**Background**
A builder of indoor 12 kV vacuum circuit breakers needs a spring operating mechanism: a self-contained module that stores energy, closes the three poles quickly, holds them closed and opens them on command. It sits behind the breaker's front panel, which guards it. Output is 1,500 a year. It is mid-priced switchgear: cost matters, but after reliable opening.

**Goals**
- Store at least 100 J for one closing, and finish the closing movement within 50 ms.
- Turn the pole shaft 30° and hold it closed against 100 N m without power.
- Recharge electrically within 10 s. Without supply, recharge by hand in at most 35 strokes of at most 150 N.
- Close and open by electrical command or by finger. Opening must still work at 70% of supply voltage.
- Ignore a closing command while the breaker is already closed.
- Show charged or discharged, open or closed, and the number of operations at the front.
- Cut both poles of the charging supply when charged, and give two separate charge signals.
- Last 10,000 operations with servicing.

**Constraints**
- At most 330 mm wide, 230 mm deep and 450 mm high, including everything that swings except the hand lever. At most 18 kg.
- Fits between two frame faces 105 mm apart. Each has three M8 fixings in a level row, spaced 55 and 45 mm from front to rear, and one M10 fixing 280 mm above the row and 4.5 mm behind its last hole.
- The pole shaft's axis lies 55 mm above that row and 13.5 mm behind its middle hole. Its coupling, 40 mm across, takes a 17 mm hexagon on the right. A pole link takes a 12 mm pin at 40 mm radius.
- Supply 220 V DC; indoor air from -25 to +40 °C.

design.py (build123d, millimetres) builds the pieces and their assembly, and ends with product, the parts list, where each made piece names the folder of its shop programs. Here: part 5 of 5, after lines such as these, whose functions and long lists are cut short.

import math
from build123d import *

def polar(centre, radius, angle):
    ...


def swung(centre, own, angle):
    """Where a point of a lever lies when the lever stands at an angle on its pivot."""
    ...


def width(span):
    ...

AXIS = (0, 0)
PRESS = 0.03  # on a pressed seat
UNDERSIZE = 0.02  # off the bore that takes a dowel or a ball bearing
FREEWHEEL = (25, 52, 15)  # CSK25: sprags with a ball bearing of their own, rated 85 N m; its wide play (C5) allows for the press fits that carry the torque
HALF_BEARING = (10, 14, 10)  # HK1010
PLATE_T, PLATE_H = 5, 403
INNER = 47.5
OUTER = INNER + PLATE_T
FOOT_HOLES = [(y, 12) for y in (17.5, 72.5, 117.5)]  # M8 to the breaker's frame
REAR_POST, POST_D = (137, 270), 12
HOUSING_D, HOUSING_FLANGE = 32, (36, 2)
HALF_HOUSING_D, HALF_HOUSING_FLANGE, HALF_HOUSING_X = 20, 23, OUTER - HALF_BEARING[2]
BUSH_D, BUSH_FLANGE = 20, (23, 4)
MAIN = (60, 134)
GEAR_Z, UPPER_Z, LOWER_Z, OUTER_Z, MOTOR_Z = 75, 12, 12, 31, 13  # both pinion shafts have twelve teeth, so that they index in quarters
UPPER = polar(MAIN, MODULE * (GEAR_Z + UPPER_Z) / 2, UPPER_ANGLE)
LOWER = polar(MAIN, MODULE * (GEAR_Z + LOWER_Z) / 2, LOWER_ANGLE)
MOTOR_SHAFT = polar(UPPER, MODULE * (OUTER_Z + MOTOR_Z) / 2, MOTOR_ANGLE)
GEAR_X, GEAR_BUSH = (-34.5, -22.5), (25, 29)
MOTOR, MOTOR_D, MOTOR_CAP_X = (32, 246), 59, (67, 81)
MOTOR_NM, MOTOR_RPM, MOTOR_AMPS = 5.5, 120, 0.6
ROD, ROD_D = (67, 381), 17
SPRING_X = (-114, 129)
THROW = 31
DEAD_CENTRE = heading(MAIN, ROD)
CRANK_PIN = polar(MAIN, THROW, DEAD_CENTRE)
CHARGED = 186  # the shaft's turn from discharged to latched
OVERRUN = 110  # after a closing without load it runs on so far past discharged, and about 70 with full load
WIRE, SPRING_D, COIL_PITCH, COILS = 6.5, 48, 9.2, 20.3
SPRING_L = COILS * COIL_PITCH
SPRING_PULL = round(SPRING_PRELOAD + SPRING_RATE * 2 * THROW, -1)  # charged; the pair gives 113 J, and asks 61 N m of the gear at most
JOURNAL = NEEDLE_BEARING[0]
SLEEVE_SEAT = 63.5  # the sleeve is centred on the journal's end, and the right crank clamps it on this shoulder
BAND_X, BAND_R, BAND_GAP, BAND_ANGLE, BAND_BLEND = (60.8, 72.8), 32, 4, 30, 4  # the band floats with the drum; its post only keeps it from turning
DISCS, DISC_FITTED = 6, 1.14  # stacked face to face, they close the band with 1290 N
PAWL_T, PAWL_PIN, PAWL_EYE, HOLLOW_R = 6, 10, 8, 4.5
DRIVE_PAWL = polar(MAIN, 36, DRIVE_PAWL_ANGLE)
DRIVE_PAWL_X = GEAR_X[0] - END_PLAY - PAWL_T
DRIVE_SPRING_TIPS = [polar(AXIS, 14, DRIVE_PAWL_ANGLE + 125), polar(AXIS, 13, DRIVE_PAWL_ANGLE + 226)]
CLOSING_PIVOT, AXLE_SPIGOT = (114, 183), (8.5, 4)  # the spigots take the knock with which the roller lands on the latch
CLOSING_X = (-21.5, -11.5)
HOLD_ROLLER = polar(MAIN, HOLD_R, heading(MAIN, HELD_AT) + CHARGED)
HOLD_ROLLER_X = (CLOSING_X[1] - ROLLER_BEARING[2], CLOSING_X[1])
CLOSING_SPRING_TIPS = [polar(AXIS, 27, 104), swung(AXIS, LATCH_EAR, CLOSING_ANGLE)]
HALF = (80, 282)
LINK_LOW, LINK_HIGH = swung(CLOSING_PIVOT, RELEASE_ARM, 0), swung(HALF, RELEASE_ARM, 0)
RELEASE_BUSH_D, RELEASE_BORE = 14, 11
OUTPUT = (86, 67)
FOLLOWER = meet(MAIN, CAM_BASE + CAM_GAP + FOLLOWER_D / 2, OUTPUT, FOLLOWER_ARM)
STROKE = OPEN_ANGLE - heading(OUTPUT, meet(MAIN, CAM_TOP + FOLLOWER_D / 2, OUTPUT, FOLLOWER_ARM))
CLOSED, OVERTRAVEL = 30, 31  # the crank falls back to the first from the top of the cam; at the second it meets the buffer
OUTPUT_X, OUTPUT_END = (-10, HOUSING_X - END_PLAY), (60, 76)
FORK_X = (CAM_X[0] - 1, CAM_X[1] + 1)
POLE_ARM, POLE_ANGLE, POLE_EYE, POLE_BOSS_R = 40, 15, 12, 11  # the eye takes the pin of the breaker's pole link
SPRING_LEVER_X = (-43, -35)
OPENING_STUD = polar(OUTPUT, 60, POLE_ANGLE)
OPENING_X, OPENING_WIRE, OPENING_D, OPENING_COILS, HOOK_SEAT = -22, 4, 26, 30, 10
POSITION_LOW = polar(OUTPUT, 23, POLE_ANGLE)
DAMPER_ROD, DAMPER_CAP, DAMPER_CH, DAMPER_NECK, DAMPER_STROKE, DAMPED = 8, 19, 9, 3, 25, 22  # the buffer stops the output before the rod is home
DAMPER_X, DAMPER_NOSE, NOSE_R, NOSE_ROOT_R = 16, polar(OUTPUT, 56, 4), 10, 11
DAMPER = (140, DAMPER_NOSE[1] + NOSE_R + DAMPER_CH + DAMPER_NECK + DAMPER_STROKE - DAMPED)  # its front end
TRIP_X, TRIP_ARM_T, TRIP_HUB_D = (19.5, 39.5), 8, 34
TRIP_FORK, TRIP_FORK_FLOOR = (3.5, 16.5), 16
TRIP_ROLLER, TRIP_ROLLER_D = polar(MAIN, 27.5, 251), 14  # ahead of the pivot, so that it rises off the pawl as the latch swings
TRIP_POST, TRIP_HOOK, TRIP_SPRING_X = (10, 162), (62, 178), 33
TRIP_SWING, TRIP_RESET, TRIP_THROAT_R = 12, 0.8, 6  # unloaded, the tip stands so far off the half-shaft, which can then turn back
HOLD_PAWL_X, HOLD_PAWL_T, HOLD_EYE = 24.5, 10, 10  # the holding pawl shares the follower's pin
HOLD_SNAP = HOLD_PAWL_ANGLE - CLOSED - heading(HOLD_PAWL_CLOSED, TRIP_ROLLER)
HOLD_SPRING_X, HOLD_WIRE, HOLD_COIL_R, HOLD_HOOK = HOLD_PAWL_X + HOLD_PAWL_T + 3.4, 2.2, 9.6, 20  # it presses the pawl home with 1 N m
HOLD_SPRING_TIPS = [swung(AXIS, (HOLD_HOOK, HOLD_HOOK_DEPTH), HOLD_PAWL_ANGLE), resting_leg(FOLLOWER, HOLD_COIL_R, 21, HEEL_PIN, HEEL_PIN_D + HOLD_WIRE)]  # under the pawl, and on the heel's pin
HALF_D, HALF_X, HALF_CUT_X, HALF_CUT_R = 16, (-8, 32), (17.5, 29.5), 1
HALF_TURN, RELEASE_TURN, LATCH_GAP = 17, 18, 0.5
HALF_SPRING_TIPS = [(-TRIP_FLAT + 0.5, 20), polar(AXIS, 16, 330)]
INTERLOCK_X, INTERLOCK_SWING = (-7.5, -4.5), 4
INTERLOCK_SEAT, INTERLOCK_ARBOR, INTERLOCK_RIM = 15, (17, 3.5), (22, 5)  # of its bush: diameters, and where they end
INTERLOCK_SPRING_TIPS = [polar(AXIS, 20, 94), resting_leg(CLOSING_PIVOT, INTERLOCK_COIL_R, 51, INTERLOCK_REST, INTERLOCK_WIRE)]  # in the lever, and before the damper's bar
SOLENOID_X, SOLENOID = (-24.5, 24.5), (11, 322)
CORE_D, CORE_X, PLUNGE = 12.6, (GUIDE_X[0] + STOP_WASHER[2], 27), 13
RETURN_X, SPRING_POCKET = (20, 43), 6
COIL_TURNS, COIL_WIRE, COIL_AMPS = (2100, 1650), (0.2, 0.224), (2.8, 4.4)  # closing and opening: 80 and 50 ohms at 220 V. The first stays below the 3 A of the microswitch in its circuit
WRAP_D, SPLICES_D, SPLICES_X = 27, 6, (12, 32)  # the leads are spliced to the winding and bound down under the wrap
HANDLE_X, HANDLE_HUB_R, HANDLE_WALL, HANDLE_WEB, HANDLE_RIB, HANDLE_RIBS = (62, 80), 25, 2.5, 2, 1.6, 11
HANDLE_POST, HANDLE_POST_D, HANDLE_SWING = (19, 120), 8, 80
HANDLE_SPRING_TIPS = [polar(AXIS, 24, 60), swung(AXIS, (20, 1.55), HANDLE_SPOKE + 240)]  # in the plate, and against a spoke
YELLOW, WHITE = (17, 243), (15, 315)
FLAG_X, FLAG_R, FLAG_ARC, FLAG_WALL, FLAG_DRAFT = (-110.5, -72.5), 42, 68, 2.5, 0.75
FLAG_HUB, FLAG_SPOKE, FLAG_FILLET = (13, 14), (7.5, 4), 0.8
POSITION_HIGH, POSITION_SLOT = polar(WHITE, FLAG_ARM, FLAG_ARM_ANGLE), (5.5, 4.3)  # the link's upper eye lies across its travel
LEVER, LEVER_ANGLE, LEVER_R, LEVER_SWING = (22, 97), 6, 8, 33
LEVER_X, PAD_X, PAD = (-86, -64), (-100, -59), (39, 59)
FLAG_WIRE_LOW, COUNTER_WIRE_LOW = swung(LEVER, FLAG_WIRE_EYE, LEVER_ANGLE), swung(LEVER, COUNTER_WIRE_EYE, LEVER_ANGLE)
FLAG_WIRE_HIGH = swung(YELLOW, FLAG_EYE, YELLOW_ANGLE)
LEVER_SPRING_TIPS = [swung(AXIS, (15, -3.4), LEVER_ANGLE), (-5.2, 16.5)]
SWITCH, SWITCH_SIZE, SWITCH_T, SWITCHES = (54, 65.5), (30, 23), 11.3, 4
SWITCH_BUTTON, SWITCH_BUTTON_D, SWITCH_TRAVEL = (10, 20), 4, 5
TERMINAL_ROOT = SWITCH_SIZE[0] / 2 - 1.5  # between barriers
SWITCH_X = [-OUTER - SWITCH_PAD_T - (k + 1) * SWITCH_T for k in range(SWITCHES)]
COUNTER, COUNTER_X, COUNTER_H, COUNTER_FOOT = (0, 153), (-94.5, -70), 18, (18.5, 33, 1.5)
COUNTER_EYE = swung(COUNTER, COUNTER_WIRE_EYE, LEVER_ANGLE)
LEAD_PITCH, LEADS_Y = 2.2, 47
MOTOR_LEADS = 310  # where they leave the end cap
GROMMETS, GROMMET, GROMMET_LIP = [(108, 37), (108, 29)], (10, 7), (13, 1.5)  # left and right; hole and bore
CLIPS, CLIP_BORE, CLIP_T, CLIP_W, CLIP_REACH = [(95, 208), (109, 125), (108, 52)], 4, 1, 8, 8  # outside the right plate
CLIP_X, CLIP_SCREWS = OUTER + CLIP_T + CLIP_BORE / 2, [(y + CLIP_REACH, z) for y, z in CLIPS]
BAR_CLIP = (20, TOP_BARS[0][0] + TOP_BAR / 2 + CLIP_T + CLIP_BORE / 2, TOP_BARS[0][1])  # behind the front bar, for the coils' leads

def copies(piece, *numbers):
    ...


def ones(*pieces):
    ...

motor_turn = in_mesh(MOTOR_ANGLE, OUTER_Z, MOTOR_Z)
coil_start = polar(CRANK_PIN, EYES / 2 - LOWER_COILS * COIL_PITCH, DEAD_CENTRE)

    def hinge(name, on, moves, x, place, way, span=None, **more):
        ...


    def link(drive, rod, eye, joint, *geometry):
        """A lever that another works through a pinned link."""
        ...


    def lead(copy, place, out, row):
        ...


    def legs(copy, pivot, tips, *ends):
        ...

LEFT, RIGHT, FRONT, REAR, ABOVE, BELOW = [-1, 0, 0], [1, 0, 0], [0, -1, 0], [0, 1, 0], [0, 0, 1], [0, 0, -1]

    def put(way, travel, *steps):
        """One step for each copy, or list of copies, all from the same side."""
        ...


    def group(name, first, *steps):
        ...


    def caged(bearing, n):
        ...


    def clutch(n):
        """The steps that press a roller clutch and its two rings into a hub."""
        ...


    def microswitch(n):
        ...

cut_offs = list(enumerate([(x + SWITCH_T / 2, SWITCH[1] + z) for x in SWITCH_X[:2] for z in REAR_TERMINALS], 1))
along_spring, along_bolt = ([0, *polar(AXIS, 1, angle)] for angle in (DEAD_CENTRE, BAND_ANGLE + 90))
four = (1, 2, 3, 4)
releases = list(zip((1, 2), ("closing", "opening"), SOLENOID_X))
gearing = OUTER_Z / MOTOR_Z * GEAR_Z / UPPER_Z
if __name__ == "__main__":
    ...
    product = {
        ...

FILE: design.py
        "joins": [
            *[[copy, "Left plate-1", "press"] for copy in (*copies("Bearing housing", 1, 3), *copies("Pinion sleeve", 1, 3), *ones("Half shaft housing", "Lifter pin", "Lever stop pin", "Flag bush"))],
            *[[copy, "Right plate-1", "press"] for copy in (*copies("Bearing housing", 2, 4), "Pinion sleeve-2", "Half shaft housing-2", *ones("Backstop housing", "Latch stop pin"))],
            *[[f"Needle bearing cup-{n}", f"Bearing housing-{n}", "press"] for n in four],
            *[[f"Hanger bearing outer ring-{n}", f"Spring hanger-{n}", "press"] for n in four],
            *[[f"Spring crank-{n}", "Charging shaft-1", "press"] for n in (1, 2)],
            *[[f"{inner}-{n}", f"{outer}-{n}", "press"] for n in (1, 2) for inner, outer in (("Half shaft bearing cup", "Half shaft housing"), ("Push pin", "Plunger"))],
            *[[*ones(inner, outer), "press"] for inner, outer in (
                ("Backstop cup", "Backstop housing"), ("Gear bush", "Large gear"), ("Pawl pin", "Large gear"), ("Roller stud", "Closing cam"),
                ("Closing latch bush", "Closing latch"), ("Closing lever bush", "Closing lever"), ("Heel pin", "Output crank"), ("Latch pin", "Closing latch"),
                ("Freewheel sleeve", "Freewheel inner ring"), ("Freewheel outer ring", "Brake drum"), ("Output shaft", "Output crank"), ("Output shaft", "Spring lever"),
                ("Trip latch bearing cup", "Trip latch"), ("Trip roller pin", "Trip latch"), ("Holding roller cup", "Holding roller"), ("Interlock bush", "Interlock lever"),
                ("Holding pawl pin", "Output crank"), ("Clinch nut", "Solenoid bridge"))],
            *[[f"Pinion bush-{n}", f"Pinion sleeve-{n}", "press"] for n in (1, 2, 3)],
            *[[copy, hub, "press"] for n, hub in enumerate(ones("Outer gear", "Handle hub"), 1) for copy in (f"Roller clutch cup-{n}", *copies("Clutch ring", 2 * n - 1, 2 * n))],
            *[[f"Link pin-{n}", lever, "press"] for n, lever in enumerate(ones("Spring lever", "Flag arm"), 1)],
            *[[f"{upset}-{n}", f"{sheet}-{n}", "stake"] for n in (1, 2) for upset, sheet in (("Plunger guide", "Yoke"), ("Pole piece", "Yoke plate"), ("Yoke", "Yoke plate"))],
            *[[*ones(stud, sheet), "stake"] for stud, sheet in (
                ("Flag stud", "Left plate"), ("Lever stud", "Left plate"), ("Handle post", "Right plate"), ("Brake post", "Right plate"), ("Opening stud", "Spring lever"), ("Lever rivet", "Closing lever"))],
            *[[f"Buffer stud-{n}", plate, "stake"] for n, plate in enumerate(ones("Left plate", "Right plate"), 1)],
            ["Flag arm-1", "Flag spindle-1", "weld"],  # TIG, before plating
            ["Handle-1", "Handle hub-1", "overmould"],
            *[[f"Circlip 15-{n + 2}", f"Spring crank-{n}", "snap"] for n in (1, 2)],
            *[[f"Solenoid coil-{n}", f"{other}-{n}", "glue"] for n in (1, 2) for other in ("Bobbin", "Coil wrap")],  # varnished
        ],
        "joints": [
            # The shaft runs in the frame's bearings and the gear on the shaft. The backstop lets the gear turn one way only, a turn for each closing; the two ranges are one cycle
            hinge("charge", "frame", "gear", sum(GEAR_X) / 2, MAIN, -1, [0, CHARGED]),
            hinge("close", "gear", "charging shaft", sum(GEAR_X) / 2, MAIN, -1, [0, 360 - CHARGED + OVERRUN], after={"charge": CHARGED, "closing solenoid": PLUNGE}),  # the springs run the shaft ahead of the gear
            hinge("brake", "frame", "brake drum", sum(BAND_X) / 2, MAIN, 1, holds_by=ones("Brake band", "Brake drum")),  # the freewheel takes it along only as the shaft swings back, so no couple is listed
            hinge("drive pawl", "gear", "drive pawl", DRIVE_PAWL_X + PAWL_T / 2, DRIVE_PAWL, 1, [0, 22]),
            hinge("holding roller", "charging shaft", "holding roller", sum(HOLD_ROLLER_X) / 2, HOLD_ROLLER, 1),
            hinge("upper pinion", "frame", "upper pinion", -OUTER, UPPER, 1),
            hinge("lower pinion", "frame", "lower pinion", -OUTER, LOWER, 1),
            hinge("motor shaft", "frame", "motor shaft", -INNER, MOTOR_SHAFT, -1),
            hinge("handle", "frame", "handle", sum(HANDLE_X) / 2, LOWER, 1, [0, HANDLE_SWING]),  # its clutch takes the lower pinion along on the stroke and lets it go on the way back, so no couple is listed
            *[hinge(f"hanger {n}", "frame", f"hanger {n}", x, ROD, 1) for n, x in zip((1, 2), SPRING_X)],
            *[{"name": f"closing spring {n}", "type": "slide", "on": f"hanger {n}", "moves": f"hanger {n + 2}", "at": [x, *coil_start], "axis": [-part for part in along_spring],
               "range": [0, 2 * THROW]} for n, x in zip((1, 2), SPRING_X)],  # the spring's stretch: there is no slideway, and the coil, wound through both hangers, keeps them in line
            *[{"name": f"{name} solenoid", "type": "slide", "on": "frame", "moves": f"{name} plunger", "at": [x, *SOLENOID], "axis": REAR, "range": [0, PLUNGE]} for _, name, x in releases],
            hinge("closing lever", "frame", "closing lever", CLOSING_X[0], HALF, -1, [0, RELEASE_TURN]),
            hinge("closing link", "closing lever", "closing link", CLOSING_X[1] + 1, LINK_HIGH, -1, [-RELEASE_TURN, 0]),
            hinge("closing latch", "frame", "closing latch", sum(CLOSING_X) / 2, CLOSING_PIVOT, -1, [0, RELEASE_TURN]),
            hinge("half shaft", "frame", "half shaft", INNER, HALF, -1, [0, RELEASE_TURN]),
            hinge("trip latch", "frame", "trip latch", sum(TRIP_X) / 2, MAIN, -1, [0, TRIP_SWING], after={"opening solenoid": PLUNGE}),
            hinge("output", "frame", "output", INNER, OUTPUT, -1, [0, OVERTRAVEL]),
            {"name": "damper", "type": "slide", "on": "frame", "moves": "damper rod", "at": [DAMPER_X, *DAMPER], "axis": BELOW, "range": [0, DAMPED]},
            hinge("follower roller", "output", "follower roller", sum(FORK_X) / 2, FOLLOWER, 1),
            hinge("trip roller", "trip latch", "trip roller", TRIP_X[0] + sum(TRIP_FORK) / 2, TRIP_ROLLER, 1),
            hinge("interlock", "frame", "interlock", sum(INTERLOCK_X) / 2, CLOSING_PIVOT, -1, [0, INTERLOCK_SWING]),
            hinge("holding pawl", "output", "holding pawl", HOLD_PAWL_X + HOLD_PAWL_T / 2, FOLLOWER, 1, [-HOLD_SNAP, 8], after={"output": CLOSED}),
            hinge("position link", "output", "position link", SPRING_LEVER_X[0] - 1, POSITION_LOW, -1, [-OVERTRAVEL - 1, 0]),
            hinge("position flag", "frame", "position flag", -OUTER, WHITE, -1, [0, 70]),
            hinge("switch lever", "frame", "switch lever", sum(LEVER_X) / 2, LEVER, -1, [0, LEVER_SWING]),
            hinge("flag wire", "switch lever", "flag wire", LEVER_X[1] - 2, FLAG_WIRE_LOW, -1, [-35, 0]),
            hinge("charge flag", "frame", "charge flag", FLAG_X[1] - FLAG_HUB[1] / 2, YELLOW, -1, [-30, 0]),
            hinge("counter wire", "switch lever", "counter wire", LEVER_X[1] - 2, COUNTER_WIRE_LOW, -1, [-LEVER_SWING, 0]),
            hinge("counter arm", "frame", "counter arm", COUNTER_X[1], COUNTER, -1, [0, LEVER_SWING]),
            *[{"name": f"button {n}", "type": "slide", "on": "frame", "moves": f"button {n}", "at": [x + SWITCH_T / 2, *swung(SWITCH, SWITCH_BUTTON, 0)], "axis": BELOW, "range": [0, SWITCH_TRAVEL]} for n, x in zip(four, SWITCH_X)],
        ],
        "loops": [{"between": [f"hanger {n}", "charging shaft"], "at": [x, *CRANK_PIN], "axis": RIGHT} for n, x in zip((3, 4), SPRING_X)],
        "couples": [
            {"follows": "upper pinion", "drive": "charge", "ratio": GEAR_Z / UPPER_Z, "between": ones("Upper pinion shaft", "Large gear")},
            {"follows": "lower pinion", "drive": "charge", "ratio": GEAR_Z / LOWER_Z, "between": ones("Lower pinion shaft", "Large gear")},
            {"follows": "motor shaft", "drive": "upper pinion", "ratio": OUTER_Z / MOTOR_Z, "between": ones("Motor pinion", "Outer gear")},
            # A link's ratio changes over its stroke; these are the means
            *link("closing lever", "Closing link", "Latch pin-1", "closing latch", HALF, LINK_HIGH, CLOSING_PIVOT, LINK_LOW, -HALF_TURN),
            *link("output", "Position link", "Link pin-2", "position flag", OUTPUT, POSITION_LOW, WHITE, POSITION_HIGH, -STROKE),
            *link("switch lever", "Flag wire", "Charge flag-1", "charge flag", LEVER, FLAG_WIRE_LOW, YELLOW, FLAG_WIRE_HIGH, -LEVER_SWING),
            *link("switch lever", "Counter wire", "Counter arm-1", "counter arm", LEVER, COUNTER_WIRE_LOW, COUNTER, COUNTER_EYE, -LEVER_SWING),
        ],
        "followers": [
            {"joint": "drive pawl", "between": ones("Drive pawl", "Drive wheel", "Lifter pin"), "toward": -1},
            {"joint": "close", "between": ones("Drive wheel", "Drive pawl"), "pushed": True},  # the shaft can't lag behind the pawl
            {"joint": "closing lever", "between": ["Closing lever-1", "Push pin-1"], "toward": -1},
            {"joint": "half shaft", "between": ["Trip plate-1", "Push pin-2"], "toward": -1},
            {"joint": "damper", "between": ones("Damper rod", "Output crank"), "toward": 1},
            {"joint": "output", "between": ones("Follower roller", "Closing cam"), "pushed": True},  # the holding pawl keeps it there until it is tripped, and the opening spring then returns it
            {"joint": "holding pawl", "between": ones("Holding pawl", "Trip roller"), "toward": -1},
            {"joint": "interlock", "between": ones("Interlock lever", "Output crank", "Closing lever"), "toward": 1},
            {"joint": "switch lever", "between": ones("Switch lever", "Spring crank"), "toward": -1},
            *[{"joint": f"button {n}", "between": [f"Microswitch button-{n}", "Switch lever-1"], "toward": -1} for n in four],
        ],
        "stops": [
            {"joint": "charge", "at": CHARGED, "between": ones("Holding roller", "Closing latch")},  # this stops the shaft; the gear runs out freely, its pawl lifted
            *[{"joint": "handle", "at": end, "between": ones("Handle", stop)} for end, stop in ((0, "Handle post"), (HANDLE_SWING, "Brake band"))],
            *[{"joint": f"{name} solenoid", "at": end, "between": [f"Plunger-{n}", f"{stop}-{n}"]} for n, name, _ in releases for end, stop in ((0, "Stop washer"), (PLUNGE, "Pole piece"))],
            {"joint": "closing lever", "at": 0, "between": ones("Closing lever", "Solenoid bridge")},
            {"joint": "half shaft", "at": 0, "between": ones("Setting screw", "Solenoid bridge")},
            {"joint": "closing latch", "at": RELEASE_TURN, "between": ["Closing latch-1", "Buffer-2"]},
            {"joint": "half shaft", "at": RELEASE_TURN, "between": ["Trip plate-1", "Buffer-3"]},
            *[{"joint": "output", "at": end, "between": ones("Spring lever", "Buffer")} for end in (0, OVERTRAVEL)],
            {"joint": "holding pawl", "at": -HOLD_SNAP, "between": ones("Holding pawl", "Heel pin")},
            *[{"joint": "trip latch", "at": end, "between": ["Trip latch-1", f"Latch buffer-{n}"]} for n, end in ((1, 0), (2, TRIP_SWING))],
            {"joint": "switch lever", "at": 0, "between": ones("Switch lever", "Lever stop pin")},
        ],
        "springs": [
            *[{"copy": f"Closing spring-{n}", "from": [f"hanger {n}", [x, *polar(coil_start, SPRING_L, DEAD_CENTRE)]], "to": [f"hanger {n + 2}", [x, *coil_start]]} for n, x in zip((1, 2), SPRING_X)],
            {"copy": "Opening spring-1", "from": ["frame", [OPENING_X, *REAR_POST]], "to": ["output", [OPENING_X, *OPENING_STUD]]},
            {"copy": "Trip latch spring-1", "from": ["frame", [TRIP_SPRING_X, *TRIP_POST]], "to": ["trip latch", [TRIP_SPRING_X, *TRIP_HOOK]]},
            *[{"copy": f"Plunger spring-{n}", "from": ["frame", [x, SOLENOID[0] + RETURN_X[1], SOLENOID[1]]],
               "to": [f"{name} plunger", [x, SOLENOID[0] + RETURN_X[0], SOLENOID[1]]]} for n, name, x in releases],
            legs("Drive pawl spring-1", DRIVE_PAWL, DRIVE_SPRING_TIPS, ("gear", GEAR_X[0] + 2), ("drive pawl", DRIVE_PAWL_X + 2)),
            legs("Holding pawl spring-1", FOLLOWER, HOLD_SPRING_TIPS, ("holding pawl", HOLD_PAWL_X + 2), ("output", HOLD_SPRING_X + 2)),
            legs("Closing latch spring-1", CLOSING_PIVOT, CLOSING_SPRING_TIPS, ("frame", 1 - INNER), ("closing latch", CLOSING_X[0] + 2)),
            legs("Interlock spring-1", CLOSING_PIVOT, INTERLOCK_SPRING_TIPS, ("interlock", sum(INTERLOCK_X) / 2), ("frame", INTERLOCK_RIM[1])),
            legs("Half shaft spring-1", HALF, HALF_SPRING_TIPS, ("half shaft", HALF_X[1] - 3), ("frame", INNER + 2)),
            legs("Handle spring-1", LOWER, HANDLE_SPRING_TIPS, ("frame", INNER + 2), ("handle", HANDLE_X[0] + 3)),
            legs("Switch lever spring-1", LEVER, LEVER_SPRING_TIPS, ("switch lever", LEVER_X[1] - 2), ("frame", -OUTER - 2)),
        ],
        "drives": [
            # The peak is what the outer gear's clutch bears. The backstop holds the springs when the motor is off.
            {"joint": "charge", "by": ones("Gearmotor case", "Gearmotor shaft"), "rated": round(0.92 * MOTOR_NM * gearing), "peak": 100, "speed": round(6 * MOTOR_RPM / gearing), "brake": False},
            *[{"joint": f"{name} solenoid", "by": [f"Solenoid coil-{n}", f"Plunger-{n}"], "rated": (40, 48)[n - 1], "peak": (50, 60)[n - 1], "speed": 600, "brake": False} for n, name, _ in releases],
        ],
        "tools": [{"on": "Output crank-1", "at": [(OUTPUT_X[0] + FORK_X[0]) / 2, *polar(OUTPUT, POLE_ARM, POLE_ANGLE)], "payload_kg": 6}],  # three poles' moving contacts and rods
        "order": [
            {"put": ["Left plate-1"]},
            *put(LEFT, 10, "Flag stud-1", "Lever stud-1", copies("Pinion sleeve", 1, 3)),
            *put(RIGHT, 30, "Buffer stud-1", copies("Bearing housing", 1, 3), "Half shaft housing-1"),  # then the bores of sleeves and housings are honed
            *put(RIGHT, 30, caged("Needle bearing", 1), caged("Needle bearing", 3), caged("Half shaft bearing", 1), "Lifter pin-1", "Buffer-2"),
            *put(LEFT, 30, copies("Pinion bush", 1, 3), "Flag bush-1", "Lever stop pin-1", "Grommet-1"),
            *put(RIGHT, 30, "Top bar-1", "Top post-1", "Bottom bar-1"),
            *put(LEFT, 30, copies("Washer M8", 1, 2), copies("Bolt M8", 1, 2), "Countersunk screw M6-1"),
            *put(LEFT, 70, "Switch pad-1", *[microswitch(n) for n in four], copies("Switch screw M3", 1, 2)),
            *put(RIGHT, 10, copies("Washer M3", 1, 2), copies("Nut M3", 1, 2)),
            group("stop", "Stop rod-1", *put(LEFT, 40, "Buffer-1")),
            group("flag spindle", "Flag spindle-1", *put(RIGHT, 10, "Flag arm-1")),
            group("damper", "Damper bar-1", *put(ABOVE, 80, ones("Damper body", "Damper rod"), "Damper nut-1")),
            *put(RIGHT, 60, "@stop"),
            *put(LEFT, 20, "Washer M6-1", "Nut M6-1"),
            group("spring lever", "Spring lever-1", *put(RIGHT, 10, "Opening stud-1")),
            group("output", "Output crank-1", *put(ABOVE, 30, "Follower roller-1"), *put(RIGHT, 60, "Heel pin-1", "Holding pawl-1", "Holding pawl spring-1", "Holding pawl pin-1"),
                  *put(LEFT, 100, "Output shaft-1", "@spring lever", "Lever spacer-1")),
            group("holding roller", "Holding roller-1", *put(LEFT, 15, caged("Holding roller", 1))),
            group("cam", "Closing cam-1", *put(LEFT, 20, "Roller stud-1", "@holding roller"), *put(BELOW, 8, "E clip-3")),
            group("gear", "Large gear-1", *put(LEFT, 30, "Gear bush-1", "Drive pawl-1", "Drive pawl spring-1", "Pawl pin-1")),
            group("trip latch", "Trip latch-1", *put(BELOW, 30, "Trip roller-1"), *put(RIGHT, 25, caged("Trip latch bearing", 1), "Trip roller pin-1", "Nut M4-2", "Hook screw M4-1")),
            group("shafts", "Charging shaft-1", *put(LEFT, 70, "@gear", "Drive wheel-1"), *put(RIGHT, 120, "@cam", "Cam spacer-1", "@trip latch", "Shaft spacer-1"), *put(REAR, 90, "@output"),
                  *put(LEFT, 15, "Position link-1", "Link pin-1", "Link pin-2"), *put(RIGHT, 15, "@flag spindle")),
            group("interlock", "Interlock bush-1", *put(LEFT, 25, "Interlock spring-1", "Interlock lever-1")),
            group("release", "Closing lever-1", *put(LEFT, 15, "Closing lever bush-1"), *put(RIGHT, 10, "Closing link-1", "Lever rivet-1"), *put(LEFT, 15, "Closing latch-1", "Closing latch bush-1"),
                  *put(RIGHT, 60, "Latch pin-1", "@interlock", "Latch axle-1", "Latch buffer-2"), *put(LEFT, 40, "Latch sleeve-1", "Closing latch spring-1")),
            *put(RIGHT, 160, "@shafts"),
            {"put": ["@release"], "path": [[10, 0, 0], [0, 110, 0]]},
            {"put": ["@damper"], "path": [[PLATE_T, 0, 0], [0, 2, 0], [180, 0, 0]]},
            *put(RIGHT, 180, "Rear post-1", "Latch buffer-1", "Half shaft-1", "Spring rod-1"),
            *put(LEFT, 25, "Washer M6-2", "Wide washer M6-1", copies("Bolt M6", 1, 3), "Countersunk screw M6-2", "Latch spring screw-1"),
            *put(FRONT, 15, "Trip plate-1", copies("Screw M4", 1, 2)),
            *put(REAR, 20, "Setting screw-1", "Nut M4-3"),
            *put(RIGHT, 180, "Half shaft spring-1", "Upper pinion shaft-1", "Lower pinion shaft-1"),
            group("bridge", "Solenoid bridge-1", *put(REAR, 5, "Clinch nut-1")),
            *put(FRONT, 70, "@bridge"),
            *put(RIGHT, 25, copies("Bridge screw", 1, 2)),
            *put(LEFT, 20, copies("Washer M5", 1, 2), copies("Nut M5", 1, 2)),
            {"put": ones("Gearmotor case", "Gearmotor shaft"), "path": [[24.5, 0, 0], [0, -80, 0]]},
            *put(LEFT, 20, copies("Screw M5", *four)),
            group("right plate", "Right plate-1", *put(RIGHT, 40, "Handle post-1", "Brake post-1", "Pinion sleeve-2"),
                  *put(LEFT, 40, "Buffer stud-2", copies("Bearing housing", 2, 4), "Half shaft housing-2", "Backstop housing-1"),  # then the bores of sleeve and housings are honed
                  *put(RIGHT, 40, "Pinion bush-2", "Grommet-2"),
                  *put(LEFT, 40, caged("Needle bearing", 2), caged("Needle bearing", 4), caged("Half shaft bearing", 2),
                       ones("Backstop cup", "Backstop rollers"), "Latch stop pin-1", "Buffer-3", "Nut M4-1", "Spring screw M4-1")),
            *put(RIGHT, 120, "@right plate"),
            *put(RIGHT, 25, copies("Washer M8", 3, 4), copies("Bolt M8", 3, 4), copies("Countersunk screw M6", 3, 4), copies("Washer M6", 3, 4), "Wide washer M6-2", "Nut M6-2", copies("Bolt M6", 2, 4)),
            *put(RIGHT, 25, copies("Washer M5", 3, 4), copies("Screw M5", 5, 6)),
            *put(LEFT, 10, copies("Nut M5", 3, 4)),
            *put(FRONT, 70, "Trip latch spring-1"),
            *put(REAR, 40, "Opening spring-1"),
            *put([0, *polar(AXIS, 1, motor_turn)], 5, "Motor key-1"),
            group("outer gear", "Outer gear-1", *clutch(1)),
            *put(LEFT, 30, "Motor pinion-1", "Circlip 10-1", "@outer gear", "Circlip 14-1"),
            group("handle", "Handle hub-1", *put(RIGHT, 30, "Handle-1"), *clutch(2)),  # the handle is moulded round its hub, not pushed on
            group("drum", "Brake drum-1", *put(LEFT, 20, ones("Freewheel inner ring", "Freewheel outer ring"), "Freewheel sleeve-1")),
            group("band", "Brake band-1", *put(along_bolt, 50, *copies("Disc spring", *range(1, DISCS + 1)), "Brake bolt-1"), *put([-part for part in along_bolt], 15, "Nut M8-1")),  # drawn up and locked once it is on the drum
            *put(RIGHT, 40, "Handle spring-1", "@handle", "Circlip 14-2", "@band", "@drum", "Spring crank-2", "Crank washer-2", "Crank bolt with thread lock-2"),
            *put(LEFT, 30, "Spring crank-1", "Crank washer-1", "Crank bolt with thread lock-1"),
            *[step for n in (1, 2) for step in (
                group(f"coil {n}", f"Bobbin-{n}", *[{"put": [f"{layer}-{n}"], "in_place": "wound"} for layer in ("Solenoid coil", "Coil wrap")]),
                group(f"plunger {n}", f"Plunger-{n}", *put(REAR, 50, f"Push pin-{n}", f"Plunger spring-{n}"), *put(FRONT, 25, f"Stop washer-{n}")),
                group(f"yoke {n}", f"Yoke-{n}", *put(REAR, 50, f"Plunger guide-{n}")),
                group(f"solenoid {n}", f"Yoke plate-{n}", *put(FRONT, 70, f"Pole piece-{n}", f"@coil {n}", f"@plunger {n}", f"@yoke {n}")))],
            group("releases", "Solenoid shelf-1", *put(ABOVE, 10, "@solenoid 1", "@solenoid 2"), *put(BELOW, 10, copies("Countersunk screw M3", *four))),
            *put(FRONT, 90, "@releases", "Washer M5-5", "Shelf screw-1"),
            *put(REAR, 12, "Cable clip-4", "Screw M4-8"),
            *put(LEFT, 60, "Washer M5-6", "Earth screw-1"),
            *put(RIGHT, 20, copies("Cable clip", 1, 2, 3), copies("Screw M4", 5, 6, 7)),
            *put(LEFT, 20, "Counter bracket-1", copies("Screw M4", 3, 4), "Anchor screw-1"),
            *put(FRONT, 30, ones("Counter case", "Counter wheels", "Counter arm"), copies("Counter screw M3", 1, 2)),
            *put(LEFT, 50, "Switch lever spring-1", "Counter wire-1", "Charge flag-1", "Flag wire-1", "Switch lever-1", "Position flag-1", "Flag nut-1"),
            *put(BELOW, 8, copies("E clip", 1, 2)),
            *[group(f"hanger {n}", f"Spring hanger-{n}", *put(LEFT, 15, [f"Hanger bearing inner ring-{n}", f"Hanger bearing outer ring-{n}"])) for n in four],
            *[step for n, way, x in zip((1, 2), (LEFT, RIGHT), SPRING_X) for step in (
                group(f"spring {n}", f"Closing spring-{n}",
                      {"put": [f"@hanger {n}"], "from": along_spring, "travel": 35, "lead": COIL_PITCH, "at": [x, *ROD]},
                      {"put": [f"@hanger {n + 2}"], "from": [-part for part in along_spring], "travel": 35, "lead": COIL_PITCH, "at": [x, *CRANK_PIN]},
                      *put(along_spring, 35, copies("Hanger collar", n, n + 4))),
                *put(way, 50, f"Hanger cheek-{n}", f"@spring {n}", f"Hanger collar-{n + 2}", copies("Circlip 15", n, n + 2)))],  # a screw jig stretches it to reach its pins
        ],
        "show": [
            {"move": {"handle": HANDLE_SWING, "charge": HANDLE_SWING * LOWER_Z / GEAR_Z}, "seconds": 0.6},
            {"move": {"handle": 0}, "seconds": 0.4},
            {"move": {"charge": CHARGED}, "seconds": 2, "steady": True},
            {"move": {"closing solenoid": PLUNGE}, "seconds": 0.3},
            {"move": {"charge": CHARGED, "close": 360 - CHARGED + OVERRUN}, "seconds": 1.4},
            {"move": {"output": CLOSED, "charge": CHARGED, "close": 360 - CHARGED, "brake": OVERRUN}, "seconds": 0.6},
            {"move": {"closing solenoid": 0}, "seconds": 0.3},
            {"move": {"opening solenoid": PLUNGE}, "seconds": 0.3},
            {"move": {"trip latch": TRIP_SWING}, "seconds": 0.2},
            {"move": {"output": 0}, "seconds": 0.4},
            {"move": {"trip latch": 0}, "seconds": 0.2},
            {"move": {"opening solenoid": 0}, "seconds": 0.2},
        ],

        # Supply: 220 V DC from the breaker's control circuit. The leads end free, for the breaker's terminal strip.
        # Motor, 0.6 A, behind the breaker's 2 A fuse: red leads, plus through the first microswitch and minus through the second; both open when the springs are charged.
        # The other contacts of the microswitches are volt-free, for the breaker's closing circuit and its signals. The frame is earthed at the M5 screw on the left plate.
        # Closing coil, 2.8 A, and opening coil, 4.4 A, each for 50 ms: black leads, through the breaker's auxiliary switch.
        "harnesses": [
            {"name": "Coil leads", "after": "Screw M4-8",
             "ends": {**{name: lead(f"Solenoid coil-{n}", [x + WRAP_D / 2 + 1, LEADS_Y, SOLENOID[1]], [0.6, 0, 0.8], REAR) for n, name, x in releases},
                      "breaker": {"by": "open", "at": [-4, LEADS_Y, 392], "out": [-0.9, 0, 0.4], "row": REAR, "pitch": LEAD_PITCH}},
             "holds": {"clip": {"by": "Cable clip-4", "at": list(BAR_CLIP), "along": ABOVE}},
             "runs": [{"via": ["closing", 81, [2, LEADS_Y, 340], [17, LEADS_Y - 4, 368], "clip"], "dressed": True},
                      {"via": ["opening", 81, [43, LEADS_Y, 338], [38, LEADS_Y - 2, 361], [25, LEADS_Y - 6, 377], "clip"], "dressed": True},
                      {"via": ["clip", 75, [14, LEADS_Y - 4, 407], [4, LEADS_Y, 411], [-11, LEADS_Y, 417], [-18, LEADS_Y, 405], "breaker"], "dressed": True}],
             "wires": [[f"{net}{pole}", f"{name}.{k}", f"breaker.{2 * n - 2 + k}", "0.5 mm2 black", COIL_AMPS[n - 1]]
                       for (n, name, _), net in zip(releases, ("CLOSE", "TRIP")) for k, pole in ((1, "+"), (2, "-"))]},
            {"name": "Motor leads",
             "ends": {"motor": lead("Gearmotor case-1", [sum(MOTOR_CAP_X) / 2, *polar(MOTOR, MOTOR_D / 2, MOTOR_LEADS)], [0, *polar(AXIS, 1, MOTOR_LEADS)], RIGHT),
                      "breaker": {"by": "open", "at": [88, 9, 78], "out": [0.3, 0, 0.95], "row": REAR, "pitch": LEAD_PITCH},
                      **{f"tab {n}": {"on": f"Microswitch rear terminal-{n}", "by": "spade 6.3", "at": [x, SWITCH[0] + TERMINAL_ROOT + 3, z], "out": REAR, "row": RIGHT, "fitted_in_place": True}
                         for n, (x, z) in cut_offs}},
             "holds": {**{f"clip {n}": {"by": f"Cable clip-{n}", "at": [CLIP_X, *place], "along": BELOW} for n, place in enumerate(CLIPS, 1)},
                       "fan": {"at": [-OUTER - 6, *GROMMETS[0]], "along": LEFT}},
             "runs": [{"via": ["motor", 68, [72, 62, 214], [62, 80, 226], [CLIP_X, 93, 224], "clip 1"], "dressed": True},
                      {"via": ["breaker", 206, [96, 9, 104], [94, 9, 128], [80, 14, 158], [77, 40, 169], [73, 66, 205], [62, 82, 221], [CLIP_X, 92, 221], "clip 1"], "dressed": True},
                      ["clip 1", 88, "clip 2", 77, "clip 3"],
                      {"via": ["clip 3", 139, [59, 108, 38], [57, *GROMMETS[1]], [40, *GROMMETS[1]], [-10, *GROMMETS[1]], [-40, *GROMMETS[0]], "fan"], "dressed": True},
                      *[{"via": ["fan", length, [x - 3, 106, 44], [x, 96, z - 3], f"tab {n}"], "dressed": True} for (n, (x, z)), length in zip(cut_offs, (44, 39, 53, 48))]],
             "wires": [[f"{net}{pole}", f"{end}.{k}", f"tab {2 * k - upper}.1", "0.5 mm2 red", MOTOR_AMPS]
                       for k, pole in ((1, "+"), (2, "-")) for net, end, upper in (("SUPPLY", "breaker", 1), ("MOTOR", "motor", 0))]},
        ],
        "tolerances": {  # both sides of a turned press fit are held to grade 6, so that its interference is twice their scatter
            **{plate: {"general": "ISO 2768-mK", "datums": [[inner, *polar(MAIN, HOUSING_D, 0)], *[[PLATE_T / 2, *polar(place, d / 2, 0)] for place, d in ((MAIN, HOUSING_D), (ROD, ROD_D))]],
                       "features": [{"at": [PLATE_T / 2, *MAIN], "size": "JS6"}, *[{"at": [PLATE_T / 2, *place], "size": "JS6", "position": 0.08} for place in (OUTPUT, UPPER, LOWER, HALF)]]}
               for plate, inner in (("Left plate", PLATE_T), ("Right plate", 0))},
            **{piece: {"features": [{"at": [x, d / 2, 0], "size": "js6"}]} for piece, x, d in (
                ("Bearing housing", PLATE_T, HOUSING_D + PRESS), ("Half shaft housing", HALF_BEARING[2] - PLATE_T / 2, HALF_HOUSING_D + PRESS), ("Pinion sleeve", PLATE_T / 2, BUSH_D + PRESS),
                ("Gear bush", width(GEAR_X) / 2, GEAR_BUSH[1] + PRESS), ("Interlock bush", INTERLOCK_X[0], INTERLOCK_SEAT + PRESS), ("Closing lever bush", CLOSING_X[1], RELEASE_BUSH_D + PRESS),
                ("Freewheel sleeve", SLEEVE_SEAT, FREEWHEEL[0] + UNDERSIZE))},
            **{piece: {"features": [{"at": [x, d / 2, 0], "size": "h6", "ra": 0.4} for x in raceways]} for piece, d, raceways in (
                ("Charging shaft", JOURNAL, (-OUTER, OUTER)), ("Output shaft", JOURNAL, (-OUTER, OUTER)), ("Half shaft", HALF_BEARING[0], (-INNER, INNER)))},
            "Brake drum": {"features": [{"at": [SLEEVE_SEAT, *AXIS], "size": "JS6"}]},
            "Spring hanger": {"features": [{"at": [0, *AXIS], "size": "JS6"}]},
        },
        "spec": {
            "size": [291, 184, PLATE_H],
            "grams": 14000,
            "mates": [*[[plate, "foot with three M8 bolt holes", [x, *FOOT_HOLES[1]], way] for plate, x, way in (("Left plate-1", -OUTER, LEFT), ("Right plate-1", OUTER, RIGHT))],
                      ["Output shaft-1", "hexagon 17 across flats", [OUTPUT_END[1], *OUTPUT], RIGHT]],
            "swap": {"pull": FRONT, "grip": "Top bar-1", "release": "bolts", "live": False, "tools": True},
            "volts": 220,  # the control supply; none of the breaker's main current passes through the mechanism
            "hz": 0,
            "amps": max(COIL_AMPS),  # of the opening coil
            "watts": 130,  # the motor's input; the closing coil draws 600 W for 50 ms, and the opening coil 970 W
            "watts_lost": 60,  # in the gearmotor, for the few seconds of charging
            "cooling": "AN",
            "ip": "IP00",
            "celsius": [-25, 40],
            "work": [{"drive": "charge", "by": "motor", "out": "closing spring 1", "travel": 2 * THROW},
                     {"drive": "opening solenoid", "by": "finger", "out": "half shaft", "travel": HALF_TURN}],
            "loads": [{"joint": "output", "newton_metres": 100},
                      *[{"on": "Spring rod-1", "newtons": SPRING_PULL, "way": BELOW, "at": [x, *ROD]} for x in SPRING_X],
                      *[{"on": f"Spring crank-{n}", "newtons": SPRING_PULL, "way": along_spring, "at": [x, *CRANK_PIN]} for n, x in zip((1, 2), SPRING_X)]],
        },
    }
